We need a tethered, wheeled camera crawler for sewer contractors. They run the machines themselves and pay for their own repairs, so worn parts must come off with ordinary tools. Most of their work is in storm and foul pipes of 500 mm bore and up. One person should also be able to convert it on site for 300 mm pipes. The camera must sit within 20 mm of the pipe's middle in any bore from 500 to 650 mm, and change height in under 20 s. It has to look all round the wall without ever unwinding, tilt at least 100 degrees each way, and move at 30 degrees a second. Crews clip up to 0.5 kg on the front of the head.

It drives at 18 m/min, pulls 100 N of tether drag on wet pipe, and needs 65 mm free under the body between the wheels for bricks and silt. It's lowered down the shaft on hooks and often drops the last 100 mm onto two wheels. If it sticks, the crew winches it back by the tether with 1,500 N. It must be IP68, with flooded dips down to 5 m. Keep it under 30 kg, and under 750 mm long with the tether plugged in, so it fits the van drawer. The existing reel supplies 48 V, and steady driving may draw 210 W. Video and commands share the supply cores. The tether ends in an M24 x 1.5 sealed plug.

We'll build 200 a year and sell it as a premium machine, so reliability comes before the last bit of cost. We're a machining shop. There's no budget for hardened dies, and assembly is two fitters with hand presses.

**Design reasoning**

**What the pipe and the crew ask for**

The mass estimate is 26 kg, or 255 N. If it falls 100 mm onto two tyres that each flatten by 19 mm, they take up 255 x 0.119 = 30.3 J, and the peak is 30.3 / 0.019 = 1.6 kN a tyre. This load sizes the axles. Recovery puts 1,500 N through the tether socket. At 5 m the water presses with 0.5 bar.

**1. Two sets of wheels for two ranges of pipe**

Small wheels alone would suit 300 mm pipe, but a 130 mm wheel leaves only 25 mm under the front bail. Large wheels alone don't enter 300 mm. So four 230 mm pneumatic tyres go outboard of 130 mm lugged wheels that stay on. One M8 screw holds each pair. With the large wheel off, the same screw and washer clamp the small one: 20 mm of thread engages instead of 14.

In 500 mm pipe the tyres' shoulders carry the crawler, with its axles 64 mm below the pipe's centre. On small wheels in 300 mm the figure is 53 mm, and the lowered lamp arch tops out 76 mm above centre. The tyre is a stock 9 x 3.00-4, which the contractor can buy anywhere.

**2. Every wheel driven, from two motors**

Pulling 100 N on a flat wet floor takes a friction of 100 / 255 = 0.39, so all the weight must rest on driven wheels. Each side has its own motor, and the crawler steers by skidding. The axles are 240 mm apart end to end and the tyres 302 mm apart across.

- An 82 mm gearmotor can't lie across a 52 mm bay. The motors lie lengthwise, one ahead of and one behind the middle axles, and turn them through 15:30 bevel gears.
- One idler between axles 120 mm apart would be 84 mm over its teeth, and the hull is 67 mm high. Three 18-tooth idlers fit and keep the direction of turning. A chain would need a tensioner inside a sealed chamber.
- The gearmotor has a 100:1 head and gives 6.5 N m at 65 rpm: 13 N m at 32.5 rpm before losses, rated at 9.2 and limited to 11.5. At 9.2 N m the pull is 2 x 9.2 / 0.115 = 160 N. Using all of it takes a friction of 160 / 255 = 0.63, so on wet pipe grip gives out first.
- If one wheel takes all 11.5 N m, the tooth force is 11.5 / 0.0195 = 590 N. Root stress is 590 / (8 x 1.5 x 0.31) = 159 MPa, which suits case-hardened 16MnCr5. The bevel wheel's 4 mm pin sees 76 MPa in shear.

**3. Axles sized for the drop**

The large tyre's middle is 80 mm outside the wheel bearing, and the inner bearing is 39 mm behind that. The 6004 takes 1.6 x 119 / 39 = 4.9 kN of its 5 kN static rating. The inner bearing takes 1.6 x 80 / 39 = 3.3 kN. That is too much for a 16002, rated at 2.85, so it's a 16004, just as narrow and good for 4.05. The axle is only 15 mm thick there, because its gear has to pass, and a heel ring fills the 20 mm bore. The 20 mm axle sees 1,600 x 80 / 785 = 163 MPa, and its keyed 15 mm part 3,300 x 13 / 254 = 169. 303 bar may yield at 190. To get that spacing, the cover's boss reaches into the small wheel.

**4. A scissor to raise the camera**

A mast needs 172 mm of travel, and only 57 mm lies between lid and beam when the camera is down. A swinging arm of the same length would fit, but would shift the camera 102 mm fore and aft. One scissor stage with 276 mm links lifts straight, from 9.5 to 52 degrees, and carries the camera axis from 166 to 338 mm above the floor.

The actuator lies under the beam and pushes a yoke on the inner links. Folded is its worst place: the beam rises 9.5 mm for each millimetre of stroke. About 6.4 kg with payload needs 63 x 9.5 = 600 N plus friction, against 800 N. If the raised head meets an obstruction, the current limit holds the force to 1,100 N. On a 50 mm lever, with the obstruction at the head's front, that puts about 180 MPa in the two 17 x 4 inner links, beside their middle pivots. 304 yields at 205.

**5. A head that turns without end**

A cable loop would have to be unwound, so a 12-way slip ring sits in the hollow spindle. Rotation and tilt use the same 16 mm gearmotor: 0.5 N m x 34/18 = 0.9 N m at 32 degrees a second. A 0.5 kg load 60 mm off the axis takes 0.3 N m, which leaves 0.6 on rotation for seal drag and dirt, and 0.5 on tilt, which is rated at 0.8 for its extra gear. Friction clutches slip at 1.5 N m at the axis, so a knock puts no more than 0.8 N m on a gear head. Tilt stops at 118 degrees each way, on two pins.

**6. Water kept out by gas**

Hull, beam and head are filled to 0.8 bar, so at 5 m they still push outward by 0.3 bar. Shaft seals have two opposed lips. Those on the axles and the spindle run on hardened 420 sleeves. The gas lifts the lid with about 1.7 kN, or 120 N on each of its 14 M4 screws.

**7. Leads that unplug**

The tether enters at the tail. A coiled cable feeds beam and head, and a plain lead feeds the actuator. Both plug in outside. Printed guards keep inner leads off the gears. A short in lift, beam or head leaves link and drives alive, so the crawler can drive home.

**Making, at 200 a year**

- Hull, covers, beam, fork and pod: milled 6061. Pockets have cutter radii, and all seal grooves but the trunnions' lie in flat faces.
- Rims: sand-cast A356, 800 of each half a year, with machined seats, and drafted spoke windows in the outer half.
- Rails and links: 4 mm 304, laser-cut, with pin holes reamed.
- Axles, heel rings and pins: turned 303. Drive gears: hobbed and hardened.
- Bail and lifting rods: bent 304, 8 mm for the bail and 12 mm for the rods, welded to laser-cut brackets.
- Lugged tyres: moulded rubber, bonded to their hubs.
- Lead guards: printed PETG.
- Bought: motors, actuator, bearings, seals, slip ring, cameras, lamps, modem, large tyres.

**Assembly and service**

1. Push the inner bearings into the hull. Press in the heel rings and idler pins, then the axles. A 24 mm way from the bay lets an anvil back each inner ring.
2. Add idlers and gear covers, then the bevel wheels and their pins, then the motors on their brackets.
3. Fit boards, plug in with the lid beside the hull, close and leak-test.
4. Mount scissor, bail and lifting rods.
5. Build the head into the lamp housing, add the beam, and close its cover last.
6. Fit actuator and wheels, fill with gas, calibrate.

A wheel comes off by one screw, and the head by four screws and a plug. Let the tyre down before parting the rim halves.

**Check against the brief**

- 500 mm bore: met; 377 mm wide and 244 high when lowered.
- 300 mm bore: met by geometry. One person converting it: one screw a wheel; time to be tested.
- Camera within 20 mm of the middle: met; 13 mm low at 500, on centre up to about 750.
- Height change: met, 31 mm at 2 mm/s = 16 s.
- Endless rotation and tilt of 118 degrees: met. 30 degrees a second with 0.5 kg: to be tested with real seal drag. The pod's edges alone give a clip no seat, so it hooks into two 3 mm grooves milled across the pod front, above and below the window and clear of the lasers; hold and room at full tilt are to be tested too.
- 18 m/min: met on the large wheels, with 32.5 rpm x 0.72 m = 23 on a flat floor and about 21 in 500 mm pipe, where the tyres roll on their shoulders. A 130:1 gearhead would reach only 21 x 100 / 130, about 16, there. Missed on the small wheels in 300 mm pipe, at about 12. To reach 18 there would take 65:1, which leaves the large wheels 160 x 65 / 100 = 104 N, too near the 100 needed: will 12 do for the buyer there? 100 N pull: motors suffice; grip to be tested.
- 65 mm under the body: met on the large wheels; bail 75, hull 83. The small wheels beside the tyres hang at 50. Missed on the small wheels in 300 mm pipe, with 150 - 53 - 40 = 57 under the bail, which must rise 8 mm unless the buyer can do with less.
- Hooks: missed, because a hook can slide along the plain lifting rods if it sits off the balance point. Each rod needs a welded stop on both sides of that point, once weighing has found it. The rods themselves are strong enough for a steady load: an 8 mm rod would see 177 MPa, too near the yield of 205 for work over a shaft, and the 12 mm rods see 177 x (8/12)³ = 52. A hard snatch is to be tested.
- 100 mm drop: to be tested. The 16004 has margin, with 3.3 of 4.05 kN. The 6004 has almost none, with 4.9 of its 5 kN, so the finished crawler must be weighed and its tyres' flattening measured; more load needs a larger bearing. The small wheels' solid tyres give less, and that drop has still to be worked out.
- 1,500 N recovery: met by calculation. 375 N a socket screw is easy, and the plug's 200 kg anchor holds 1,960 N. A 150 kg anchor would hold 1,470 N, 2% too little.
- IP68 at 5 m: to be tested. Shaft seals are commonly rated to 0.5 bar, but these hold 0.8 in air: their maker must approve that, or a pressure type go in.
- Under 30 kg: met by estimate; the pieces add up to about 25.5 kg, and leads, board parts and grease bring it to about 26.
- 750 mm: met, 669 with the plug.
- 210 W: to be tested. Two 65 W motors with lamps, cameras and modem take about 150 W, which leaves 60 W for losses. Both drives and the 12 V supply at their limits pass it, so crews should raise the camera standing still.
- Repairs: met for wheels and axles, missed for the spindle, tilt and bevel-pinion bearings. A new outside cable or fuse means opening up and refilling the gas. Board fuses sit in sockets, as soldered ones would need a workshop, and lugged tyres change with their hubs. Axle bearings with tight outer rings would need a press. So these rings have a sliding fit in hull and covers, and the axles' seal sleeves are held by a glue that lets go when warmed; an ordinary puller and drift do the rest. The other three kinds still sit tight, and need such fits too, or exchange units if the buyer agrees.
- Supply: met; a power-line modem shares the 48 V cores, and the socket takes the M24 x 1.5 plug. Video over the full tether is to be tested.
- Shop: no part needs a hardened die; the press fits are to be tried on hand presses.
- Reliability: not shown; seals and slip ring need an endurance run.
- Cost: not costed.

Also open: there is no brake, and planetary gearing can be driven backwards. Its hold on a slope without power must be measured, and a brake added if it rolls.

The model below has neither the stops on the lifting rods, nor 18 m/min and 65 mm of room on the small wheels, nor sliding fits for the tight bearings. All must be settled before it's released.

design.py (build123d, millimetres) builds the pieces and their assembly, and ends with product, the parts list, where each made piece names the folder of its shop programs. Its other words: bodies: what moves as one, the first standing still; joins: how the copies of a body hold; joints: a tree, each at 0 in the pose drawn; stops: copies that meet at the end of a range; loops: pins that close a linkage; couples: gears, screws, belts and cables; rolls: how it runs on the floor; cables: drawn only; order: each copy with the way it comes from, and how far; show: about six seconds of the product at work; along: threaded on before the wire is fixed; yearly: how many are made in a year; spec: the ratings, loads, sizes and flows of such a product; drives: what moves each axis; tools: tool points with their payload. Part 1 of 4:

FILE: design.py
"""Six-wheel sewer inspection crawler with a scissor lift and a rotating, tilting camera head."""

from math import acos, asin, atan2, cos, degrees, hypot, pi, radians, sin, sqrt, tan

from build123d import *
from build123d.topology import SkipClean


# ---------------------------------------------------------------- sizes
# Wheels. The crawler drives toward -y; x is measured from its middle.
TYRE_D, TYRE_W, TYRE_X, TREAD_BLOCKS, TREAD_DEPTH, WALL_RIBS = 230, 76, 151, 44, 3, (81, 89)
TREAD_GROOVES = [(-24.5, 2.2, 8), (-8.2, 2.2, 3.6), (0, 1.2, 1.5), (8.2, 2.2, 3.6), (24.5, 2.2, 8)]  # place, width, depth below the crown
AXLE_Y, AXLE_Z, AXLE_PITCH = 10, TYRE_D / 2, 120
RIM_D, RIM_SEAT_D, RIM_HALF, RIM_FLANGE = 120, 102, 33, 5  # seat of a 4 inch tyre
RIM_BORE, RIM_WELL_R, RIM_WEB, INNER_WEB, SPOT_FACE = 38, 47, 5, 4, 1.5
SPOKES, SPOKE_W, RIM_BOLT_R, VALVE_R, VALVE_WAY = 8, 4, 35, 38, 9
RIM_CLAMP_R, RIM_BOSS_H = 40.5, 13
HUB_X, HUB_W, HUB_COLLAR, HUB_SEAT_X, HUB_PILOT_D, DRIVE_PIN_R = 66, 36, 3, 88, 50, 18
INNER_D, INNER_HUB_D, INNER_LUGS = 130, 84, 22
MIDDLE_D, MIDDLE_HUB_D, MIDDLE_LUGS = 90, 56, 15
ADAPTER_X, ADAPTER_R, LOBE_X = 100, 27, 122
ADAPTER_FLOOR, WASHER_T, WHEEL_SCREW_L = 6, 4, 25  # screw and washer clamp the small wheel with the adapter or without it

# Hull, from the centre of the middle axles.
HULL_HALF, HULL_SIDE, HULL_FRONT, HULL_BOTTOM, HULL_TOP = 50, 45, -165, -32, 35
HULL_REAR = 230
NOTCH_Y, NOTCH_MOUTH, NOTCH_BACK = -146, 27, 23
BAY_HALF, BAY_FRONT, BAY_REAR, BAY_FLOOR, BAY_CORNER = 26, -136, 218, -21.5, 9
GEAR_X, COVER_END, END_BOSS_D = 36, 160, 48
INNER_BEARING_X, OUTER_BEARING_X, SEAL_X, BOSS_X, BOSS_D = 29, 52, 60, 67, 42  # of the middle axles
ANVIL_WAY_D = 24  # from the bay to each bearing in the hull, for the anvil that backs its inner ring as the axle is pressed in
AXLE_D, AXLE_FLATS, FLATS_X, AXLE_END = 15, 12, HUB_SEAT_X - 0.5, ADAPTER_X - 1  # short of the hub's web at both ends, so that the screw clamps the hub
SLEEVE_X, SLEEVE_END, SLEEVE_D = OUTER_BEARING_X + 7, BOSS_X + 2, 20
# An end axle's wheel bearing lies inside the small wheel, 80 from the large tyre's middle and 39 from its heel bearing.
# A fall of 100 on two wheels, 1.6 kN on a tyre, puts 4.9 kN on the one (static rating 5), 3.3 kN on the other (4.05) and 163 MPa in the axle.
WHEEL_BEARING, HEEL_BEARING, WHEEL_SEAL = (20, 42, 12), (20, 42, 8), (25, 35, 7)  # bore, outside and width of a 6004, a 16004 and the shaft seal
WHEEL_BEARING_X, HEEL_BEARING_X, END_AXLE_D, END_FLATS = 65, GEAR_X - HEEL_BEARING[2], WHEEL_BEARING[0], 16
WHEEL_SLEEVE_X = WHEEL_BEARING_X + WHEEL_BEARING[2]
WHEEL_SEAL_X = WHEEL_SLEEVE_X + 1
END_BOSS_X = WHEEL_SEAL_X + WHEEL_SEAL[2]
HUB_FACE_X, END_FLATS_X, END_SEAT_X = END_BOSS_X + 1, END_BOSS_X + 1.5, END_BOSS_X + 2
AXLES_Y, ENDS_Y = (-AXLE_PITCH, 0, AXLE_PITCH), (-AXLE_PITCH, AXLE_PITCH)
COVER_SCREWS = [(s * y, z) for z in (-25, 25) for s in (-1, 1) for y in (28, 80, 102, 151)]
LID_HALF, LID_FRONT, LID_T = 39, -142, 8
LID_SCREWS = [(x, -125 + 56 * k) for x in (-34, 34) for k in range(7)]
LEAD_GLAND, COIL_GLAND, HULL_VALVE = (-17, 42), (-10, 204), (14, 184)
SOCKET_SCREWS = [(x, z) for x in (-13.5, 13.5) for z in (-13.5, 13.5)]

# Drive train
MODULE, AXLE_TEETH, IDLER_TEETH, GEAR_W, BACKLASH = 1.5, 26, 18, 8, 0.12
IDLER_STEP, IDLER_BORE, IDLER_PIN_X = MODULE * IDLER_TEETH, 12, 27.5
AXLE_FLOAT, IDLER_FLOAT, KEY_X, KEYWAY_TO = 0.2, 0.3, (GEAR_X + HULL_SIDE) / 2, 10
IDLERS_Y = [s * AXLE_PITCH / 2 + k * IDLER_STEP for s in (-1, 1) for k in (-1, 0, 1)]
PINION_TEETH, BEVEL_TEETH, BEVEL_FACE, BEVEL_PIN_X, BEVEL_HUB_X = 15, 30, 8, 21, 25.5
MOTOR_X, MOTOR_Y, MOTOR_D, MOTOR_L, MOTOR_PILOT, MOTOR_PCD = 3, 44, 42, 82, 25, 35
BRACKET_Y, BRACKET_TOP, BRACKET_SCREW_X, BRACKET_SCREWS_Y = 24.5, 17.5, 21.5, (29, 39.5)
PINION_HUB_D, PINION_END, PINION_KEY, PINION_KEY_L = 15, MOTOR_Y - 2.5, 31.5, 20
HOOD_TOP, HOOD_END, HOOD_T, HOOD_SCREWS = 26, 35, 1.6, [(s * 15.5, s * 34) for s in (-1, 1)]  # the guard over the bevel gears

# Bail and lifting rods
ROD_D, LIFT_ROD_D, ROD_PLATE = 8, 12, (8, 46, 8)  # a bracket's width beyond its rod's, its height and its thickness
ROD_OFF = ROD_D / 2 + 0.1  # from the hull to the bail's middle
ROD_SCREWS_Z, BAIL_X, BAIL_WIDE, BAIL_Z = (-7, 19), 34, 60, -36
BAIL_FLARE_Y, BAIL_FLARE, BAIL_FRONT = -215, 50, -365
ROD_X, ROD_Z, ROD_REAR, LUG_Y, LUG_SCREWS_Y = HULL_HALF + LIFT_ROD_D / 2 + 0.1, 69, 174, -91, (-102, -80)
LUG_HALF, LUG_SET_Y = LIFT_ROD_D / 2 + 3, 9

# Scissor lift, fully raised.
LINK_L, LINK_W, LINK_T, LINK_EYE = 276, 17, 4, 10
RAISED, FOLDED = 52, 9.5
PIVOT_Y, PIVOT_Z, RAIL_X, RAIL_T, RAIL_H = 135, 170, LID_HALF, 4, 30
OUTER_X, INNER_X = RAIL_X - 1 - LINK_T, RAIL_X - 2 - 2 * LINK_T
SPAN, RISE = LINK_L * cos(radians(RAISED)), LINK_L * sin(radians(RAISED))
SLIDER_Y, SLIDER_FOLDED_Y = PIVOT_Y - SPAN, PIVOT_Y - LINK_L * cos(radians(FOLDED))
PIN_D, PIN_SPIGOT, BUSH_D, SLOT_W = 10, 8, 12, 12.5
PIN_SEAT = PIN_D + 0.05  # press fit in a link
BASE_RAIL_SCREWS_Y = (-100, -30, 70, 140)  # from the middle axles
KNEE = (64, -8.8)  # along the outer link from its pivot, and across it
YOKE_SCREWS, YOKE_PIN, CLEVIS_GAP, CLEVIS_W = (16, 30), (46, 20), 10, 22

# Beam and lamp arch, from the head's axis of rotation.
TOP_PIVOT = 49.5
HEAD_Z = PIVOT_Z + RISE - TOP_PIVOT
BEAM_HALF, BEAM_FRONT, BEAM_REAR, BEAM_UNDER, BEAM_TOP = 43, -152, 156, 60, 74
TOP_RAIL_LOW, TOP_RAIL_SCREWS_Y, TOP_RAIL_SCREW_Z = 38, (-158.5, 27, 151), 55.5
KEEL_HALF, KEEL_Z, BEAM_FLOOR, BEAM_POCKET, WAY_Z = 24, 49, 57.5, (20, -118, 134), 63
BEAM_COVER_T, BEAM_COVER_SCREWS = 2.5, [(x, -127 + 89 * k) for x in (-28, 28) for k in range(4)]
BEAM_RIB = 3  # under the cover
FILL_BAR = 0.8  # of hull, beam and head; the regulator of the fill line is set to it
TAIL_REAR, TAIL_LOW, TAIL_TOP = 188, 25, 77
TAIL_SCREWS = [(x, z) for x in (-30, 30) for z in (44, 66)]
TAIL_PLUG, TAIL_VALVE, REAR_CAMERA_Z, GUARD_T, GUARD_TIP = (-17, 40), (168, 55), 57, 10, (229, 27)
ARCH_FRONT, ARCH_BACK, ARCH_GAP, LAMP_PLATE_T = -180, -165, 30, 4
GASKET_T, GASKET_FITTED = 1, 0.8
ARCH = [(30, 78, 8), (65, 43, 5), (65, -35, 5), (51, -49, 5), (38, -49, 5), (ARCH_GAP, -41, 5), (ARCH_GAP, -27.5, 3.5)]
LAMPS = [(s * x, z) for s in (-1, 1) for x, z in ((23, 56), (51, 31), (50, -33))]
LAMP_D, LAMP_L, LAMP_CONE, GLASS_D, GLASS_T = 16, 11, 21, 18, 1.5
PLATE_SCREWS = [(0, 71), *((s * x, z) for s in (-1, 1) for x, z in ((43.5, 55), (59.5, 19), (59.5, -18), (38.5, -42)))]
PLATE_SCREWS += [(-35.5, 0), (35.5, 0), (0, 33.5)]  # behind the head
ARCH_SCREWS = [(-11, 67), (11, 67)]

# Rotation drive
HEAD_MODULE, HEAD_PINION_TEETH, HEAD_GEAR_TEETH, HEAD_GEAR_W = 1, 18, 34, 4.5
HEAD_MESH = HEAD_MODULE * (HEAD_PINION_TEETH + HEAD_GEAR_TEETH) / 2
CASE_R, CAP_T, CAP_TOP, CAP_REAR, ROLL_MOTOR_Y = 27.5, 7, 48.5, -94, -149.5
CAP_SCREWS, CAP_DOWELS = [(-22, 39), (22, 39), (-23, -9), (23, -9), (0, -24.5)], [(-23, 24), (23, 24)]
NOSE_D, NOSE_Y, ROLL_BEARINGS_Y, ROLL_GEAR_Y = 46, -194, (-186.5, -165.5), -158.5
SMALL_MOTOR_D, SMALL_MOTOR_L, SMALL_SHAFT_L, EAR_PITCH = 16, 44, 12.4, 23
CLUTCH_Z, PINION_Z, CLUTCH_THREAD, CLUTCH_SPRING = 2, 3.5, 7.8, 0.9  # from a motor's face; the disc spring's fitted height
NECK_D, NECK_L, NECK_SPIGOT, NECK_SCREWS = 66, 5, 6, [(x, z) for x in (-20, 20) for z in (-20, 20)]
LEAD_WAY_Z, RISER_Y, RISER_SCREWS = 17, -104, [(-5.5, -113.5), (5.5, -113.5)]
SHIELD_T, SHIELD_TUBE_Y, SHIELD_SCREWS, ROLL_MAGNET_R = 1, -183, [(-9, 37.5), (9, 37.5)], 13.3
ACTUATOR_EYE = (-86, 28)

# Head, from the crossing of its two axes.
TILT_Y = -291
FORK_HALF, FORK_GAP, FORK_FRONT, FORK_ROOT, FORK_REAR = 35, 27, -25, 48.5, 91
HEAD_HALF, HEAD_FLAT, HEAD_BLEND, CHEEK_FRONT = 48, 20, 6, -47
FORK_SCREWS = [(y, z) for y in (-19, 34, 87) for z in (-25.5, 25.5)]
CHEEK_LAMPS, CHEEK_SCREWS, CHEEK_LAMP_X, CHEEK_LAMP_D = (-7.5, 7.5), (-20.5, 20.5), 38, 13
TILT_IDLER_Y = HEAD_MODULE * HEAD_GEAR_TEETH
TILT_MOTOR_Y, TILT_MOTOR_X, TILT_GEAR_X, FORK_WAY_Y = TILT_IDLER_Y + HEAD_MESH, 33, 33 + PINION_Z, 78
TRUNNION_D, TRUNNION_BORE, TRUNNION_SCREW_R, TRUNNION_DOWEL_R, TRUNNION_PILOT, TILT_FLOAT = 20, 7, 7, 7.5, 5, 0.5
COVER_ROOF, DUCT_X, DUCT_R, DUCT_W = 46, 41.8, 15, 4.4
TILT_RANGE, CAM_T, CAM_W, CAM_REACH, STOP_R, STOP_PROUD, TILT_MAGNET_R = 118, 2, 6, 18.3, 16.5, 3.5, 15.6
PORT_Y, PORT_SPOT = FORK_FRONT - 7, 1.2
POD_R, POD_HALF, POD_SEAM, POD_FRONT, WINDOW = 46, 26.5, -14, -43, (46, 29, 6)
POD_ROOM, POD_WALL_X, POD_ROOM_REAR = 19, 17.5, 30
POD_SCREWS, LASER_Z, CAMERA_EAR_Z = [(x, z) for x in (-20.5, 20.5) for z in (-32, 32)], 35.5, 22
LASER_L, PANEL_Z, PANEL_REAR, PANEL_DEPTH, BROW_LINE_X, BROW_LINE_D = 7, 30.5, -18, 0.6, 9.5, 1.5
DIMPLE_X, DIMPLE_D, DIMPLE_Y = 5, 2, -26
CLIP_Y, CLIP_FLOOR = (-39.5, -36.5), 20.5  # the grooves for a load's clip, above and below the window

# Boards (width, length) and their screws
BOARD_T, SPACER, HEAD_SPACER = 1.6, 3, 4
DRIVE_BOARD, DRIVE_BOARD_Y = (46, 76), 84
CONTROL_BOARD, CONTROL_BOARD_Y = (48, 86), 171
BEAM_BOARD, BEAM_BOARD_Y, BEAM_BOARD_HOLES = (36, 90), -20, [(x, y) for x in (-14, 14) for y in (-22, 22)]
HEAD_BOARD, HEAD_BOARD_Y, HEAD_BOARD_HOLES = (48, 36), 38, [(-8, -14), (8, 14)]
GAP_PAD, DRIVE_PAD_AT, CONTROL_PAD_AT = (20, 40, 3.5), (-5, 2), (-4, 2)  # under the power chips
MODEM, MODEM_Y, MODEM_HOLES = (40, 36, 10), 156, [(-17, 0), (17, 0)]
CONTROL_PLUGS = {"tether": (0, 38.5), "left drive": (20, 25), "right drive": (20, 10.5), "modem": (-20.3, 22), "lift": (-19.8, -9), "lift position": (-19.8, -20), "beam": (19.8, -7), "beam data": (19.8, -19)}
BEAM_PLUGS = {"lamps": -13.4, "motor": -5.4, "slip ring": 5.6, "home": 14, "supply": -11.5, "data": -0.7, "rear camera": 10.7}  # across the board
HEAD_PLUGS = {"camera": 6.4, "right lamps": 13.4, "camera control": -5.9, "lasers": -12.4, "slip ring": -10, "motor": 1.2, "left lamps": 9.4}
END_PLUG_Y, PLUG_H, WIRE_H = {"drive": 37, "beam": 44, "head": 23}, 6, 2.5  # mouths of the side-entry plugs; heights of a plug and of its wires
HOME_PLUG_BACK = 10  # behind the other plugs of its row

# Screws: pitch, clearance hole, and the heads of ISO 4762, ISO 7380 and ISO 10642. All go in with medium thread locker.
PITCH = {2: 0.4, 2.5: 0.45, 3: 0.5, 4: 0.7, 5: 0.8, 6: 1, 8: 1.25, 12: 1.5}
CLEAR = {2: 2.4, 2.5: 2.9, 3: 3.4, 4: 4.5, 5: 5.5, 6: 6.6, 8: 9}
CAP_HEAD = {2: 3.8, 2.5: 4.5, 3: 5.5, 4: 7, 5: 8.5, 6: 10, 8: 13}
KEY_AF = {2: 1.5, 2.5: 2, 3: 2.5, 4: 3, 5: 4, 6: 5, 8: 6}
BUTTON_HEAD, SUNK_HEAD = (1.9, 0.55), 2.24
TIGHT = 0.02  # under the size of a bearing's outer ring (N7); the axle bearings' seats have the full size (H7), so that a contractor can part them
SEAL_CORD = {2: (2.6, 1.5), 1.5: (2.1, 1.15)}  # cord: width and depth of its groove

UP, DOWN, LEFT, RIGHT, FORE, AFT = (0, 0, 1), (0, 0, -1), (1, 0, 0), (-1, 0, 0), (0, -1, 0), (0, 1, 0)
LOW = (Align.CENTER, Align.CENTER, Align.MIN)
FEATURES = {}  # the turned profile, the undrilled body and the hole table of the piece last built


# ---------------------------------------------------------------- features
def side(x):
    """A sketch plane with y and z, facing left."""
    return Plane.YZ.offset(x)


def front(y):
    """A sketch plane with x and z, facing forward."""
    return Plane.XZ.offset(-y)


def level(z):
    return Plane.XY.offset(z)


def polar(r, angle):
    return r * cos(radians(angle)), r * sin(radians(angle))


def both_sides(half):
    """An outline from its half at +x."""
    return [*half, *((-p[0], *p[1:]) for p in reversed(half))]


def outline(corners):
    """A face through corners (u, v); a third number rounds that corner, or chamfers it if negative."""
    points, runs = [Vector(c[0], c[1]) for c in corners], []
    for k, (p, corner) in enumerate(zip(points, corners)):
        size = corner[2] if len(corner) > 2 else 0
        back, on = (points[k - 1] - p).normalized(), (points[(k + 1) % len(points)] - p).normalized()
        half = radians(back.get_angle(on)) / 2
        leg = size / tan(half) if size > 0 else -size
        crown = p + (back + on).normalized() * (size / sin(half) - size) if size > 0 else None
        runs.append((p + back * leg, crown, p + on * leg))
    edges = []
    for (a, crown, b), following in zip(runs, runs[1:] + runs[:1]):
        if (a - b).length > 1e-6:
            edges.append(Edge.make_three_point_arc(a, crown, b) if crown else Edge.make_line(a, b))
        if (following[0] - b).length > 1e-6:
            edges.append(Edge.make_line(b, following[0]))
    face = Face(Wire(edges))
    return face if face.normal_at().Z > 0 else -face


def oblong(u0, u1, v0, v1, r=0):
    return outline([(u0, v0, r), (u1, v0, r), (u1, v1, r), (u0, v1, r)])


def disc(r, u=0, v=0):
    return Pos(u, v) * Face(Wire.make_circle(r))


def grown(face, by):
    return Face(face.outer_wire().offset_2d(by))


def pad(plane, faces, depth, mode=Mode.ADD):
    """Extrudes faces along the plane's normal."""
    extrude([plane * f for f in (faces if isinstance(faces, list) else [faces])], amount=depth, dir=plane.z_dir, mode=mode)


def pocket(plane, faces, depth):
    pad(plane, faces, depth, Mode.SUBTRACT)


def revolved(corners):
    return Solid.revolve(Plane.XZ * outline(corners), 360, Axis.Z)


def turned(corners):
    """Revolves corners (r, z) about the z axis."""
    FEATURES["profile"] = outline(corners)
    add(revolved(corners))


def groove(path, cord):
    """The groove for an O-ring whose middle follows the rim of a face."""
    return grown(path, SEAL_CORD[cord][0] / 2) - grown(path, -SEAL_CORD[cord][0] / 2)


def seal_groove(plane, path, cord, way=-1):
    pocket(plane, groove(path, cord).faces()[0], way * SEAL_CORD[cord][1])


def at(point, facing):
    return Location(Plane(origin=point, z_dir=facing))


def hole(kind, facing, spots, wall, **sizes):
    """Cuts holes into a face that looks toward `facing`; wall lists (r, depth) from the mouth down."""
    FEATURES.setdefault("undrilled", BuildPart._get_context().part)
    FEATURES.setdefault("holes", []).append(dict(kind=kind, facing=facing, spots=spots, **sizes))
    tool = revolved([(0, -wall[0][1]), *((r, -z) for r, z in wall), *([(0, -wall[-1][1])] if wall[-1][0] else [])])
    add([at(spot, facing) * tool for spot in spots], mode=Mode.SUBTRACT)


def point_of(d):
    return d / 2 / tan(radians(59))


def drill(facing, spots, d, depth, through=False):
    hole("drill", facing, spots, [(d / 2, 0), (d / 2, depth), (0, depth + point_of(d) * (not through))], d=d, depth=depth, through=through)


def counterbore(facing, spots, d, depth):
    hole("counterbore", facing, spots, [(d / 2, 0), (d / 2, depth)], d=d, depth=depth)


def countersink(facing, spots, d, angle=90):
    hole("countersink", facing, spots, [(d / 2, 0), (0, d / 2 / tan(radians(angle / 2)))], d=d, angle=angle)


def ream(facing, spots, d, depth, through=True):
    floor = [(d / 2, depth + 0.8), (d / 2 - 0.1, depth + 1), (0, depth + 1 + point_of(d - 0.2))]
    hole("ream", facing, spots, [(d / 2 + 0.3, 0), (d / 2, 0.3), *([(d / 2, depth)] if through else floor)], d=d, depth=depth, through=through)


def seat(facing, spots, d, depth, lead=0.4):
    """A bored seat with a lead-in."""
    hole("seat", facing, spots, [(d / 2 + lead, 0), (d / 2, lead), (d / 2, depth)], d=d, depth=depth, lead=lead)


def tap(facing, spots, d, depth, through=False, pitch=None):
    pitch = pitch or PITCH[d]
    core, drilled = round((d - pitch) * 20) / 20, depth + 1.5 * pitch + 0.2
    floor = [(core / 2, depth), (core / 2, drilled), (0, drilled + point_of(core))]
    hole("tap", facing, spots, [(d / 2, 0), (d / 2, depth), *([] if through else floor)], d=d, depth=depth, through=through, pitch=pitch, core=core, drilled=drilled)


def sunk_holes(facing, spots, d, thickness):
    drill(facing, spots, CLEAR[d], thickness, True)
    countersink(facing, spots, SUNK_HEAD * d)


def flank(module, teeth, backlash):
    """An involute flank from root to tip, as (radius, half angle of the tooth)."""
    pitch, involute = module * teeth / 2, lambda a: tan(a) - a
    base, root, tip = pitch * cos(radians(20)), pitch - 1.25 * module, pitch + module
    half = (pi * module / 2 - backlash) / 2 / pitch + involute(radians(20))
    start = max(base, root)
    radii = [start + (tip - start) * t for t in (0, 0.15, 0.4, 0.7, 1)]
    return root, [(r, degrees(half - involute(acos(base / r)))) for r in radii]


def tooth_edges(module, teeth, backlash, turn=0):
    root, points = flank(module, teeth, backlash)
    rise, fall = [polar(r, turn - a) for r, a in points], [polar(r, turn + a) for r, a in reversed(points)]
    feet = [polar(root, turn + s * points[0][1]) for s in (-1, 1)]
    edges = [Edge.make_spline([Vector(p) for p in rise]), Edge.make_three_point_arc(rise[-1], polar(points[-1][0], turn), fall[0]), Edge.make_spline([Vector(p) for p in fall])]
    if points[0][0] > root + 1e-6:
        edges = [Edge.make_line(feet[0], rise[0]), *edges, Edge.make_line(fall[-1], feet[1])]
    return edges, feet, root


def spur_outline(module, teeth, backlash):
    step, edges = 360 / teeth, []
    for k in range(teeth):
        tooth, feet, root = tooth_edges(module, teeth, backlash, k * step)
        edges += [*tooth, Edge.make_three_point_arc(feet[1], polar(root, (k + 0.5) * step), Vector(feet[0]).rotate(Axis.Z, step))]
    return Face(Wire(edges))


def cut_teeth(module, teeth, low, high):
    """Cuts the gaps of a spur gear into a blank."""
    pocket(level(low), (disc(module * (teeth / 2 + 2)) - spur_outline(module, teeth, BACKLASH * module / MODULE)).faces()[0], high - low)


def tip_radius(module, teeth):
    return module * (teeth / 2 + 1)


def board_holes(size):
    return [(x * (size[0] / 2 - 4), y * (size[1] / 2 - 4)) for x in (-1, 1) for y in (-1, 1)]


# ---------------------------------------------------------------- hull
def gear_chamber():
    with BuildSketch(mode=Mode.PRIVATE) as chamber:
        Rectangle(2 * AXLE_PITCH, 34)
        with Locations([(y, 0) for y in AXLES_Y]):
            Circle(23)
        fillet([v for v in chamber.vertices() if abs(abs(v.Y) - 17) < 0.01], 8)
    return chamber.face()


def bay():
    return oblong(-BAY_HALF, BAY_HALF, BAY_FRONT, BAY_REAR, BAY_CORNER)


def chamber_seal_path():
    return grown(gear_chamber(), 2.3)


def lid_seal_path():
    return grown(bay(), 2.8)


def bracket_screws():
    return [(x, s * y) for s in (-1, 1) for y in BRACKET_SCREWS_Y for x in (-BRACKET_SCREW_X, BRACKET_SCREW_X)]


def make_hull():
    step = COVER_END + 0.2
    plan = both_sides([(NOTCH_BACK, NOTCH_Y, 5.5), (NOTCH_MOUTH, HULL_FRONT, -1), (HULL_SIDE, HULL_FRONT, -1), (HULL_SIDE, step), (HULL_HALF, step), (HULL_HALF, HULL_REAR, -5)])
    with BuildPart() as hull:
        pad(level(HULL_BOTTOM), outline(plan), HULL_TOP - HULL_BOTTOM)
        chamfer([e for e in hull.faces().sort_by(Axis.Z)[-1].edges() if e.bounding_box().max.Y < NOTCH_Y + 0.1], 1)
        pocket(level(BAY_FLOOR), bay(), HULL_TOP - BAY_FLOOR)
        pad(level(BAY_FLOOR), [oblong(-8, 8, s * 14, s * BRACKET_Y, 1) for s in (-1, 1)], 2)  # stops of the motor brackets
        pocket(level(BAY_FLOOR), oblong(-BAY_HALF, BAY_HALF, -14, 14, BAY_CORNER), -3.5)  # sump under the bevel wheels
        seal_groove(level(HULL_TOP), lid_seal_path(), 2)
        for s in (-1, 1):
            pocket(side(s * HULL_SIDE), gear_chamber(), s * (GEAR_X - HULL_SIDE))
            seal_groove(side(s * HULL_SIDE), chamber_seal_path(), 2, -s)
        seal_groove(front(HULL_REAR), disc(13), 2, 1)
        for s, facing in ((1, LEFT), (-1, RIGHT)):
            seat(facing, [(s * GEAR_X, y, 0) for y in ENDS_Y], HEEL_BEARING[1], HEEL_BEARING[2])  # bearing 16004
            counterbore(facing, [(s * HEEL_BEARING_X, y, 0) for y in ENDS_Y], 35, 0.5)
            drill(facing, [(s * (HEEL_BEARING_X - 0.5), y, 0) for y in ENDS_Y], ANVIL_WAY_D, HEEL_BEARING_X - BAY_HALF + 1.5, True)  # runs on past the bay's round corner
            seat(facing, [(s * GEAR_X, 0, 0)], 28, GEAR_X - INNER_BEARING_X)  # bearing 6902
            drill(facing, [(s * INNER_BEARING_X, 0, 0)], ANVIL_WAY_D, INNER_BEARING_X - BAY_HALF, True)
            seat(facing, [(s * GEAR_X, y, 0) for y in IDLERS_Y], 8, GEAR_X - IDLER_PIN_X, 0.3)  # the idler pins are pressed down to its floor
            drill(facing, [(s * IDLER_PIN_X, y, 0) for y in IDLERS_Y], 3.3, IDLER_PIN_X - BAY_HALF, True)  # vent
            tap(facing, [(s * HULL_SIDE, y, z) for y, z in COVER_SCREWS], 4, 8.5)
            tap(facing, [(s * HULL_HALF, ROD_REAR, z) for z in ROD_SCREWS_Z], 5, 9.3)
        tap(UP, [(x, y, HULL_TOP) for x, y in LID_SCREWS], 4, 9.5)
        tap(UP, [(x, y, BAY_FLOOR) for x, y in bracket_screws()], 4, 7.2)
        tap(UP, [(x, CONTROL_BOARD_Y + y, BAY_FLOOR) for x, y in board_holes(CONTROL_BOARD)], 3, 6.5)
        tap(FORE, [(x, HULL_FRONT, z) for x in (-BAIL_X, BAIL_X) for z in ROD_SCREWS_Z], 5, 9.3)
        seat(AFT, [(0, HULL_REAR, 0)], 20, HULL_REAR - BAY_REAR)
        tap(AFT, [(x, HULL_REAR, z) for x, z in SOCKET_SCREWS], 4, 7.5)
    return hull.part


def make_gear_cover():
    t = HULL_HALF - HULL_SIDE
    with BuildPart() as cover:
        pad(side(HULL_SIDE), oblong(-COVER_END, COVER_END, HULL_BOTTOM, HULL_TOP), t)
        chamfer(cover.faces().sort_by(Axis.X)[-1].edges().filter_by(Axis.Z), 1.5)
        for ys, d, end in (([0], BOSS_D, BOSS_X), (ENDS_Y, END_BOSS_D, END_BOSS_X)):
            pad(side(HULL_HALF), [disc(d / 2, y) for y in ys], end - HULL_HALF)
            chamfer([f.outer_wire().edge() for f in cover.faces().group_by(Axis.X)[-1]], 0.5)
        seat(RIGHT, [(HULL_SIDE, 0, 0)], 28, SLEEVE_X - HULL_SIDE)  # bearing 6902
        drill(RIGHT, [(SLEEVE_X, 0, 0)], 23, BOSS_X - SLEEVE_X, True)
        counterbore(RIGHT, [(HULL_SIDE, y, 0) for y in ENDS_Y], WHEEL_BEARING[1] + 1, WHEEL_BEARING_X - 1 - HULL_SIDE)  # the bearing drops freely to its seat
        seat(RIGHT, [(WHEEL_BEARING_X - 1, y, 0) for y in ENDS_Y], WHEEL_BEARING[1], WHEEL_BEARING[2] + 1)  # bearing 6004
        counterbore(RIGHT, [(WHEEL_SLEEVE_X, y, 0) for y in ENDS_Y], 31, WHEEL_SEAL_X + 0.5 - WHEEL_SLEEVE_X)
        seat(RIGHT, [(HULL_SIDE, y, 0) for y in IDLERS_Y], 8.05, 3, 0.3)
        seat(LEFT, [(BOSS_X, 0, 0)], 30, BOSS_X - SEAL_X)  # shaft seal 20 x 30 x 7
        seat(LEFT, [(END_BOSS_X, y, 0) for y in ENDS_Y], *WHEEL_SEAL[1:])  # shaft seal 25 x 35 x 7
        sunk_holes(LEFT, [(HULL_HALF, y, z) for y, z in COVER_SCREWS], 4, t)
    return cover.part


def make_lid():
    top = HULL_TOP + LID_T
    with BuildPart() as lid:
        pad(level(HULL_TOP), outline(both_sides([(LID_HALF, LID_FRONT, -6), (LID_HALF, HULL_REAR - 2, -6)])), LID_T)
        counterbore(UP, [(x, y, top) for x, y in LID_SCREWS], 7.5, 4.2)
        drill(UP, [(x, y, top) for x, y in LID_SCREWS], CLEAR[4], LID_T, True)
        tap(UP, [(*LEAD_GLAND, top), (*COIL_GLAND, top)], 12, LID_T, True)
        tap(UP, [(*HULL_VALVE, top)], 8, LID_T, True)
        tap(DOWN, [(x, middle + y, HULL_TOP) for middle in (-DRIVE_BOARD_Y, DRIVE_BOARD_Y) for x, y in board_holes(DRIVE_BOARD)] + [(x, MODEM_Y + y, HULL_TOP) for x, y in MODEM_HOLES], 3, 5)
        for s, facing in ((1, LEFT), (-1, RIGHT)):
            tap(facing, [(s * LID_HALF, y, HULL_TOP + LID_T / 2) for y in BASE_RAIL_SCREWS_Y], 4, 7.5)
    return lid.part


def motor_screws():
    return [(MOTOR_X + u, v) for u, v in (polar(MOTOR_PCD / 2, 45 + 90 * k) for k in range(4))]


def make_motor_bracket():  # carries the bevel pinion in two bearings
    t = MOTOR_Y - BRACKET_Y
    with BuildPart() as bracket:
        pad(front(-MOTOR_Y), oblong(0.05 - BAY_HALF, BAY_HALF - 0.05, BAY_FLOOR, BRACKET_TOP, -0.5), -t)
        seat(AFT, [(MOTOR_X, -BRACKET_Y, 0)], 28 - TIGHT, 7)  # bearing 6902
        counterbore(AFT, [(MOTOR_X, -BRACKET_Y - 7, 0)], 22, 5.5)
        seat(FORE, [(MOTOR_X, -MOTOR_Y, 0)], MOTOR_PILOT, MOTOR_Y - PINION_END)
        seat(FORE, [(MOTOR_X, -PINION_END, 0)], 24 - TIGHT, 5, 0.3)  # bearing 6802
        drill(FORE, [(x, -MOTOR_Y, z) for x, z in motor_screws()], CLEAR[4], t, True)
        drill(UP, [(x, y, BRACKET_TOP) for x, y in bracket_screws()[:4]], CLEAR[4], BRACKET_TOP - BAY_FLOOR, True)
        tap(UP, [(*HOOD_SCREWS[0], BRACKET_TOP)], 3, 8.5)
    return bracket.part


def make_bevel_guard():  # stands on both motor brackets and shuts the well of the bevel gears against the leads
    inner = HOOD_END - HOOD_T
    with BuildPart() as guard:
        pad(side(0.3 - BAY_HALF), outline(both_sides([(inner, HOOD_TOP - HOOD_T), (inner, BRACKET_TOP), (HOOD_END, BRACKET_TOP), (HOOD_END, HOOD_TOP, -1)])), 2 * (BAY_HALF - 0.3))
        pad(level(BRACKET_TOP), [disc(3.6, *p) for p in HOOD_SCREWS], HOOD_TOP - BRACKET_TOP)
        pocket(level(BRACKET_TOP), [disc(CLEAR[3] / 2, *p) for p in HOOD_SCREWS], HOOD_TOP - BRACKET_TOP)
    return guard.part


def axle(corners, flats, flats_x, thread):
    """A stub axle along z, measured from the crawler's middle."""
    turned([(0, corners[0][1]), *corners, (corners[-1][0], AXLE_END, -0.8), (0, AXLE_END)])
    pocket(level(flats_x), flats, AXLE_END - flats_x)
    pocket(side(AXLE_D / 2 - 3), oblong(-2.5, 2.5, KEY_X - 6.5, KEY_X + 6.5, 2.5), 6)  # keyway DIN 6885, 5 x 5
    tap(UP, [(0, 0, AXLE_END)], 8, thread)


def make_end_axle():
    r, big, collar = AXLE_D / 2, END_AXLE_D / 2, WHEEL_BEARING_X - 3
    flat, (run, rise) = END_FLATS / 2 - 0.03, polar(8, 25)
    flats = (disc(END_AXLE_D) - outline(both_sides([(flat - rise, -4.5 - run), (flat, -4.5), (flat, 4.5), (flat - rise, 4.5 + run)]))).faces()[0]  # bevelled to clear the hub's round corners
    with BuildPart() as shaft:
        axle([(r, HEEL_BEARING_X, -0.5), (r, HULL_SIDE), (9.5, HULL_SIDE, -0.3), (9.5, collar), (12, collar, -0.3), (12, WHEEL_BEARING_X, -0.2), (big, WHEEL_BEARING_X)],
             flats, END_FLATS_X, WHEEL_SCREW_L - WASHER_T + 1)  # deep enough for the screw without the adapter
    return shaft.part


def make_middle_axle():
    r = AXLE_D / 2
    flats = [oblong(s * (AXLE_FLATS / 2 - 0.03), s * AXLE_D, -AXLE_D, AXLE_D) for s in (-1, 1)]
    with BuildPart() as shaft:
        axle([(6, 12, -0.5), (6, BEVEL_HUB_X), (r, BEVEL_HUB_X, -0.5), (r, HULL_SIDE), (9.5, HULL_SIDE, -0.3), (9.5, OUTER_BEARING_X, -0.2), (r, OUTER_BEARING_X)], flats, FLATS_X, 17)
        ream(LEFT, [(6, 0, BEVEL_PIN_X)], 3.97, 12)  # press fit
    return shaft.part


def seal_sleeve(shaft, d, length):
    """Hardened and ground, with a lead-in for the seal's lips at its far end."""
    r = shaft / 2 + 0.02
    with BuildPart() as ring:
        turned([(r, 0, -0.3), (d / 2, 0, -0.2), (d / 2, length - 0.8), (d / 2 - 0.45, length), (r, length, -0.3)])
    return ring.part


def make_axle_sleeve():  # from the hub to the outer bearing
    return seal_sleeve(AXLE_D, SLEEVE_D, SLEEVE_END - SLEEVE_X)


def make_wheel_sleeve():  # from the hub to the wheel bearing
    return seal_sleeve(END_AXLE_D, WHEEL_SEAL[0], HUB_FACE_X - WHEEL_SLEEVE_X)


def make_heel_ring():  # fills the heel bearing's bore, as the axle is thinner there to let its gear pass
    r, bore, width = HEEL_BEARING[0] / 2, (AXLE_D - TIGHT) / 2, HEEL_BEARING[2]  # press fit
    with BuildPart() as ring:
        turned([(bore, 0, -0.3), (r, 0, -0.3), (r, width, -0.3), (bore, width, -0.3)])
    return ring.part


def gear_blank(teeth, bore, hub, play):
    width, r = HULL_SIDE - GEAR_X - play, tip_radius(MODULE, teeth)
    low = (width - GEAR_W) / 2
    turned([(bore / 2, 0, -0.3), (hub / 2, 0), (hub / 2, low), (r, low), (r, low + GEAR_W), (hub / 2, low + GEAR_W), (hub / 2, width), (bore / 2, width, -0.3)])
    cut_teeth(MODULE, teeth, low, low + GEAR_W)
    return width


def make_axle_gear():
    with BuildPart() as gear:
        width = gear_blank(AXLE_TEETH, AXLE_D, 19, AXLE_FLOAT)
        pocket(Plane.XY, oblong(0, KEYWAY_TO, -2.5, 2.5, 0.5), width)  # for a key 5 x 5; rounded against cracks in the quench
    return gear.part


def make_idler():
    with BuildPart() as gear:
        gear_blank(IDLER_TEETH, IDLER_BORE, 17, IDLER_FLOAT)  # needle bearing HK 0808
    return gear.part


def make_tether_socket():
    with BuildPart() as socket:
        turned([(6, -10, -1), (9.98, -10, -0.6), (9.98, 0), (24, 0, -0.5), (24, 6, -1), (10.8, 6), (10.8, 10), (12, 10, -1), (12, 22, -1.2), (8, 22, -0.5), (8, 6), (6, 6)])  # thread M24 x 1.5
        drill(UP, [(x, y, 6) for x, y in SOCKET_SCREWS], CLEAR[4], 6, True)
    return socket.part


def bent_rod(corners, d):
    with BuildPart() as rod:
        with BuildLine() as path:
            FilletPolyline(*corners, radius=1.5 * d)
        with BuildSketch(Plane(origin=corners[0], z_dir=Vector(corners[1]) - Vector(corners[0]))):
            Circle(d / 2)
        sweep(path=path.wire())
    return rod.part


ROD_PLATE_Z = ROD_SCREWS_Z[1] + 8 - ROD_PLATE[1]  # lower edge of a bail bracket
ROD_NOTCH = 6


def bail_corners():
    y = HULL_FRONT - ROD_OFF
    wide_y = BAIL_FLARE_Y - (BAIL_WIDE - BAIL_X) / tan(radians(BAIL_FLARE))
    return both_sides([(BAIL_X, y, ROD_PLATE_Z + ROD_NOTCH - 0.1), (BAIL_X, y, BAIL_Z), (BAIL_X, BAIL_FLARE_Y, BAIL_Z), (BAIL_WIDE, wide_y, BAIL_Z), (BAIL_WIDE, BAIL_FRONT, BAIL_Z)])


def lifting_rod_corners():
    return [(0, LUG_Y - 15, ROD_Z), (0, ROD_REAR, ROD_Z), (0, ROD_REAR, sum(ROD_SCREWS_Z) - ROD_PLATE_Z - ROD_NOTCH + 0.1)]


def make_bail():
    return bent_rod(bail_corners(), ROD_D)


def make_lifting_rod():
    return bent_rod(lifting_rod_corners(), LIFT_ROD_D)


def notched_plate(d):
    """A bracket with a notch for the end of a rod."""
    (margin, h, t), slot = ROD_PLATE, d / 2 + 0.15
    w = d + margin
    with BuildPart() as bracket:
        pad(Plane.XY, outline(both_sides([(slot, ROD_PLATE_Z + ROD_NOTCH), (slot, ROD_PLATE_Z), (w / 2, ROD_PLATE_Z, 3), (w / 2, ROD_PLATE_Z + h, 5)])), t)
        drill(UP, [(0, z, t) for z in ROD_SCREWS_Z], CLEAR[5], t, True)
    return bracket.part


def make_rod_bracket():
    return notched_plate(ROD_D)


def make_lifting_bracket():
    return notched_plate(LIFT_ROD_D)


def make_lifting_lug():
    low, top, nose = COVER_SCREWS[-1][1] - 7, ROD_Z + LUG_HALF, LUG_HALF - 0.5
    with BuildPart() as lug:
        pad(side(HULL_HALF), outline(both_sides([(18, low, 9), (18, top, nose)])), 5)
        pad(side(ROD_X - LUG_HALF), oblong(-18, 18, ROD_Z - LUG_HALF, top, nose), 2 * LUG_HALF)
        drill(FORE, [(ROD_X, -18, ROD_Z)], LIFT_ROD_D + 0.2, 36, True)
        drill(LEFT, [(HULL_HALF + 5, y - LUG_Y, COVER_SCREWS[-1][1]) for y in LUG_SCREWS_Y], CLEAR[4], 5, True)
        tap(RIGHT, [(ROD_X - LUG_HALF, LUG_SET_Y, ROD_Z)], 4, 4, True)
    return lug.part


# ---------------------------------------------------------------- wheels (along z, measured from the crawler's middle)
def drive_pins():
    return [polar(DRIVE_PIN_R, 45 + 90 * k) for k in range(4)]


def rim_bolts():
    return [polar(RIM_BOLT_R, 90 * k) for k in range(4)]


def rim_clamps():
    """Under every second spoke."""
    return [polar(RIM_CLAMP_R, 180 / SPOKES + 90 * k) for k in range(4)]


def hub_blank(d, boss_d, face, axle_d, seat, flats, end, *pilot):
    """The cover's boss reaches into its recess; its face bears on the seal's sleeve, and its web stands from `seat` outward."""
    r, bore, recess = d / 2, axle_d / 2 + 0.02, boss_d / 2 + 1
    turned([(bore, face, -0.3), (recess, face), (recess, HUB_X), (r, HUB_X, -0.5), (r, HUB_X + HUB_COLLAR), (r - 2, HUB_X + HUB_COLLAR), (r - 2, end, -0.8), *pilot,
            (flats / 2 - 1, ADAPTER_X), (flats / 2 - 1, seat), (bore, seat)])


def make_inner_hub():
    end, pilot = HUB_X + HUB_W, HUB_PILOT_D / 2
    with BuildSketch(mode=Mode.PRIVATE) as drive:
        Circle(END_AXLE_D / 2 + 0.02)
        Rectangle(END_FLATS, 2 * END_AXLE_D, mode=Mode.INTERSECT)
        fillet(drive.vertices(), 3.5)
    with BuildPart() as hub:
        hub_blank(INNER_HUB_D, END_BOSS_D, HUB_FACE_X, END_AXLE_D + 0.5, END_SEAT_X, END_FLATS, end, (pilot, end, -0.5), (pilot, ADAPTER_X))
        pocket(level(END_SEAT_X), drive.face(), ADAPTER_X - END_SEAT_X)
        pocket(level(end), (disc(INNER_HUB_D / 2 - 4.4) - disc(pilot + 2)).faces()[0], 4 - HUB_W)
        drill(UP, [(x, y, ADAPTER_X) for x, y in drive_pins()], 6.1, 9)
        countersink(UP, [(x, y, ADAPTER_X) for x, y in drive_pins()], 9)  # finds the adapter's pins
    return hub.part


def make_middle_hub():
    with BuildPart() as hub:
        hub_blank(MIDDLE_HUB_D, BOSS_D, SLEEVE_END, AXLE_D, HUB_SEAT_X, AXLE_FLATS, ADAPTER_X)
        pocket(level(HUB_SEAT_X), oblong(-AXLE_FLATS / 2, AXLE_FLATS / 2, -9, 9, 3.5), ADAPTER_X - HUB_SEAT_X)
    return hub.part


def lugged_tyre(d, hub_d, lugs, end):
    r, bore, flank, heel = d / 2, hub_d / 2 - 1.95, HUB_X + HUB_COLLAR, HUB_X + 8
    with BuildPart() as tyre:
        add(revolved([(bore, flank), (r, flank, 1.5), (r, heel, 1), (r - 6, heel), (r - 14, end, 2), (bore, end)]))
        lug = Solid.make_loft([(level(z) * outline([(tip - 9, -w), (tip, -w + 1.8, 3), (tip, w - 1.8, 3), (tip - 9, w)])).outer_wire() for z, tip, w in ((heel - 2, r - 0.6, 6.4), (end - 1, r - 7, 5.4))])
        with PolarLocations(0, lugs):
            add(lug)
    return tyre.part


def make_inner_tyre():
    return lugged_tyre(INNER_D, INNER_HUB_D, INNER_LUGS, HUB_X + HUB_W)


def make_middle_tyre():
    return lugged_tyre(MIDDLE_D, MIDDLE_HUB_D, MIDDLE_LUGS, ADAPTER_X)


def make_adapter():
    face, r, pilot = TYRE_X - INNER_WEB, HUB_PILOT_D / 2 - 0.03, RIM_BORE / 2 - 0.03
    with BuildSketch(mode=Mode.PRIVATE) as lobes:
        Circle(ADAPTER_R)
        SlotOverall(2 * RIM_BOLT_R + 14, 14)
        SlotOverall(2 * RIM_BOLT_R + 14, 14, rotation=90)
        fillet([v for v in lobes.vertices() if abs(hypot(v.X, v.Y) - ADAPTER_R) < 0.01], 6)
    with BuildPart() as adapter:
        turned([(CLEAR[8] / 2, ADAPTER_X), (r, ADAPTER_X, -0.6), (r, ADAPTER_X + 4), (ADAPTER_R, ADAPTER_X + 6), (ADAPTER_R, LOBE_X), (RIM_BOLT_R + 7.2, LOBE_X), (RIM_BOLT_R + 7.2, face), (pilot, face),
                (pilot, TYRE_X + RIM_WEB, -0.8), (15, TYRE_X + RIM_WEB, -0.5), (15, ADAPTER_X + 15), (12.5, ADAPTER_X + 15), (12.5, ADAPTER_X + ADAPTER_FLOOR), (CLEAR[8] / 2, ADAPTER_X + ADAPTER_FLOOR)])
        pocket(level(LOBE_X), (disc(50) - lobes.face()).faces()[0], face - LOBE_X)
        ream(DOWN, [(x, y, ADAPTER_X) for x, y in drive_pins()], 5.97, 8, False)  # press fit
        tap(UP, [(x, y, face) for x, y in rim_bolts()], 6, 14)
    return adapter.part


def rim_windows():
    """The drafted pockets between the spokes, round the bosses of the clamp screws."""
    wires = []
    for z, draft in ((RIM_WEB, 0.9), (RIM_HALF + 3, 0)):
        with BuildSketch(level(z), mode=Mode.PRIVATE) as window:
            Circle(RIM_WELL_R + 0.9 - draft)
            Circle(RIM_BORE / 2 + 3 + draft, mode=Mode.SUBTRACT)
            apex = (SPOKE_W / 2 - 0.4 + draft) / sin(pi / SPOKES)
            add(outline([(apex, 0), *((apex + u, v) for u, v in (polar(RIM_D, s * 180 / SPOKES) for s in (-1, 1)))]), mode=Mode.INTERSECT)
            fillet([v for v in window.vertices() if hypot(v.X, v.Y) > RIM_BOLT_R], 7 - draft)
            fillet([v for v in window.vertices() if hypot(v.X, v.Y) < RIM_BOLT_R], 4 - draft)
        wires.append(window.sketch.face().outer_wire())
    window = Solid.make_loft(wires, ruled=True)
    window = window.fillet(2, window.faces().sort_by(Axis.Z)[0].edges())
    boss = revolved([(0, 0), (6.2, 0), (5.5, RIM_BOSS_H, 1.5), (0, RIM_BOSS_H)])
    return [(Rot(0, 0, 360 / SPOKES * k) * window).cut(*(Pos(*p) * boss for p in rim_clamps())) for k in range(SPOKES)]


RIM_DISH = [(RIM_WELL_R + 1, RIM_HALF), (36, 28, 25), (RIM_BORE / 2 + 3, 11), (RIM_BORE / 2, 11, -0.5)]

def make_outer_rim():  # from the middle of the tyre
    with BuildPart() as rim:
        turned([(RIM_BORE / 2, 0, -0.5), (RIM_SEAT_D / 2, 0, -0.8), (RIM_SEAT_D / 2, RIM_HALF - RIM_FLANGE), (RIM_D / 2, RIM_HALF - RIM_FLANGE, -0.8), (RIM_D / 2, RIM_HALF, 3), *RIM_DISH])
        add(rim_windows(), mode=Mode.SUBTRACT)
        pocket(Plane.XY, Rot(0, 0, 45) * oblong(VALVE_R - 5.5, RIM_D, -5.5, 5.5, 5.5), VALVE_WAY)  # way of the tube's valve
        counterbore(UP, [(x, y, RIM_WEB + 1) for x, y in rim_bolts()], 11, 1 + SPOT_FACE)
        drill(DOWN, [(x, y, 0) for x, y in rim_bolts()], CLEAR[6], RIM_WEB, True)
        tap(DOWN, [(x, y, 0) for x, y in rim_clamps()], 5, 9.2)
    return rim.part


def make_inner_rim():  # from the middle of the tyre
    with BuildPart() as rim:
        turned([(RIM_BORE / 2, 0, -0.5), (RIM_SEAT_D / 2, 0, -0.8), (RIM_SEAT_D / 2, RIM_FLANGE - RIM_HALF), (RIM_D / 2, RIM_FLANGE - RIM_HALF, -0.8), (RIM_D / 2, -RIM_HALF, 3),
                (RIM_WELL_R, -RIM_HALF, 3), (RIM_WELL_R, -INNER_WEB, 2), (RIM_BORE / 2, -INNER_WEB, -0.5)])
        drill(UP, [(x, y, 0) for x, y in rim_bolts()], CLEAR[6], INNER_WEB, True)
        drill(UP, [(x, y, 0) for x, y in rim_clamps()], CLEAR[5], INNER_WEB, True)
    return rim.part


# ---------------------------------------------------------------- lift
def rail_slot(z):
    return oblong(SLIDER_FOLDED_Y - BUSH_D / 2 - 0.5, SLIDER_Y + BUSH_D / 2 + 0.5, z - SLOT_W / 2, z + SLOT_W / 2, SLOT_W / 2)


def make_base_rail():  # in the flat: x is the crawler's y, and y its height above the axles
    with BuildPart() as rail:
        pad(Plane.XY, oblong(AXLE_Y + HULL_FRONT, PIVOT_Y + 25, HULL_TOP, HULL_TOP + RAIL_H + 0.5, 1), RAIL_T)
        pocket(Plane.XY, rail_slot(PIVOT_Z - AXLE_Z), RAIL_T)
        drill(UP, [(AXLE_Y + y, HULL_TOP + LID_T / 2, RAIL_T) for y in BASE_RAIL_SCREWS_Y], CLEAR[4], RAIL_T, True)
        ream(UP, [(PIVOT_Y, PIVOT_Z - AXLE_Z, RAIL_T)], PIN_SPIGOT, RAIL_T)
    return rail.part


def make_top_rail():
    with BuildPart() as rail:
        pad(Plane.XY, oblong(ARCH_BACK, BEAM_REAR, TOP_RAIL_LOW, BEAM_UNDER, 1), RAIL_T)
        pocket(Plane.XY, rail_slot(TOP_PIVOT), RAIL_T)
        drill(UP, [(y, TOP_RAIL_SCREW_Z, RAIL_T) for y in TOP_RAIL_SCREWS_Y], CLEAR[4], RAIL_T, True)
        ream(UP, [(PIVOT_Y, TOP_PIVOT, RAIL_T)], PIN_SPIGOT, RAIL_T)
    return rail.part


def link_outline(knee):
    with BuildSketch(mode=Mode.PRIVATE) as link:
        Rectangle(LINK_L, LINK_W, align=(Align.MIN, Align.CENTER))
        with Locations((0, 0), (LINK_L, 0)):
            Circle(LINK_EYE)
        with Locations((LINK_L / 2, 0)):
            Circle(LINK_EYE + 3)
        if knee:
            with Locations(KNEE):
                Circle(7)
        fillet([v for v in link.vertices() if abs(abs(v.Y) - LINK_W / 2) < 0.01], 8)
    return link.face()


def make_outer_link():  # from its pivot on the base rail
    with BuildPart() as link:
        pad(Plane.XY, link_outline(True), LINK_T)
        for x, d in ((0, BUSH_D), (LINK_L / 2, PIN_D), (LINK_L, PIN_D)):
            ream(UP, [(x, 0, LINK_T)], d, LINK_T)
        tap(UP, [(*KNEE, LINK_T)], 4, LINK_T, True)
    return link.part


def make_inner_link():  # from its pivot on the top rail
    with BuildPart() as link:
        pad(Plane.XY, link_outline(False), LINK_T)
        ream(UP, [(0, 0, LINK_T), (LINK_L / 2, 0, LINK_T)], BUSH_D, LINK_T)
        ream(UP, [(LINK_L, 0, LINK_T)], PIN_D, LINK_T)
        sunk_holes(UP, [(x, 0, LINK_T) for x in YOKE_SCREWS], 4, LINK_T)
    return link.part


PIN_HEAD, END_PLAY, LONG_FLANGE = 2, 0.3, RAIL_X - INNER_X - LINK_T


def pivot_pin(journal):
    """From the shoulder that bears on the rail."""
    r, spigot, head = PIN_D / 2 - 0.02, PIN_SPIGOT / 2 - 0.01, -journal - END_PLAY
    with BuildPart() as pin:
        turned([(0, head - PIN_HEAD), (7, head - PIN_HEAD, -0.5), (7, head), (r, head), (r, 0), (spigot, 0), (spigot, RAIL_T - 0.2, -0.3), (0, RAIL_T - 0.2)])
        pocket(level(head - PIN_HEAD), [oblong(6 * s, 8 * s, -8, 8) for s in (-1, 1)], PIN_HEAD)  # spanner flats
        tap(UP, [(0, 0, RAIL_T - 0.2)], 5, RAIL_T - 0.2 - head + PIN_HEAD, True)
    return pin.part


def make_short_pin():
    return pivot_pin(LINK_T + 1)


def make_long_pin():
    return pivot_pin(LINK_T + LONG_FLANGE)


SLIDER_END, CENTRE_END = RAIL_X + RAIL_T + END_PLAY, INNER_X - END_PLAY


def make_centre_pin():  # pressed into the outer link, its flat head outside
    face, r = OUTER_X + LINK_T, PIN_D / 2 - 0.02
    with BuildPart() as pin:
        turned([(0, CENTRE_END), (r, CENTRE_END, -0.4), (r, OUTER_X), (PIN_SEAT / 2, OUTER_X + 0.8), (PIN_SEAT / 2, face), (7, face), (7, face + 1, -0.4), (0, face + 1)])
        tap(DOWN, [(0, 0, CENTRE_END)], 5, face + 1 - CENTRE_END, True)
    return pin.part


def make_slider_pin():
    with BuildPart() as pin:
        turned([(0, OUTER_X - PIN_HEAD), (7, OUTER_X - PIN_HEAD, -0.5), (7, OUTER_X), (PIN_SEAT / 2, OUTER_X), (PIN_SEAT / 2, OUTER_X + LINK_T - 0.8), (PIN_D / 2 - 0.02, OUTER_X + LINK_T), (PIN_D / 2 - 0.02, SLIDER_END, -0.4), (0, SLIDER_END)])
        tap(UP, [(0, 0, SLIDER_END)], 5, SLIDER_END - OUTER_X + PIN_HEAD, True)
    return pin.part


def make_slider_shaft():
    half = [(6.5, INNER_X, -0.3), (PIN_SEAT / 2, INNER_X), (PIN_SEAT / 2, INNER_X + LINK_T - 0.8), (PIN_D / 2 - 0.02, INNER_X + LINK_T), (PIN_D / 2 - 0.02, SLIDER_END, -0.4), (0, SLIDER_END)]
    with BuildPart() as shaft:
        turned([*((p[0], -p[1], *p[2:]) for p in reversed(half)), *half])
        tap(UP, [(0, 0, SLIDER_END)], 5, 9)
        tap(DOWN, [(0, 0, -SLIDER_END)], 5, 9)
    return shaft.part


def bush(flange):
    """From the face of its flange; pressed into a link, or rolling in a slot."""
    bore, r = PIN_D / 2 + 0.07, BUSH_D / 2 + 0.04  # the bore closes by the interference
    with BuildPart() as part:
        turned([(bore, 0.2 - flange), (8, 0.2 - flange), (8, 0), (r, 0), (r, LINK_T, -0.3), (bore, LINK_T)])
    return part.part


def make_short_bush():
    return bush(1)


def make_long_bush():
    return bush(LONG_FLANGE)


def make_buffer():
    with BuildPart() as buffer:
        turned([(CLEAR[4] / 2, 0), (7, 0, -0.5), (7, 6, -0.5), (CLEAR[4] / 2, 6)])
    return buffer.part


def make_yoke():  # y runs along the inner links from their top pins, z across them
    first, last = YOKE_SCREWS[0] - 5, YOKE_SCREWS[1] + 5
    arm = outline([(first, -5, 2), (last, -5), (YOKE_PIN[0] + 7, YOKE_PIN[1] - 4, 6), (YOKE_PIN[0] + 7, YOKE_PIN[1] + 7, 6), (YOKE_PIN[0] - 7, YOKE_PIN[1] + 7, 6), (first + 7, 5, 9), (first, 5, 2)])
    with BuildPart() as yoke:
        pad(side(-INNER_X), oblong(first, last, -5, 5, 2), 2 * INNER_X)
        pad(side(-CLEVIS_W / 2), arm, CLEVIS_W)
        pocket(level(-10), oblong(-CLEVIS_GAP / 2, CLEVIS_GAP / 2, last + 2, YOKE_PIN[0] + 15, 3.5), 40)
        for s, facing in ((1, LEFT), (-1, RIGHT)):
            tap(facing, [(s * INNER_X, y, 0) for y in YOKE_SCREWS], 4, 9.5)
        clevis_holes(*YOKE_PIN)
    return yoke.part


def clevis_holes(y, z):
    """For a shoulder screw ISO 7379, 6 x 16."""
    lug = (CLEVIS_W - CLEVIS_GAP) / 2
    ream(LEFT, [(CLEVIS_W / 2, y, z)], 6, lug)
    tap(LEFT, [(-CLEVIS_GAP / 2, y, z)], 5, lug, True)


# ---------------------------------------------------------------- beam
def beam_pocket():
    half, fore, aft = BEAM_POCKET
    return oblong(-half, half, fore, aft, 5.5)


def beam_seal_path():
    return grown(beam_pocket(), 2.8)


def tail_room():
    return oblong(-22, 22, 42, 68, 5.5)
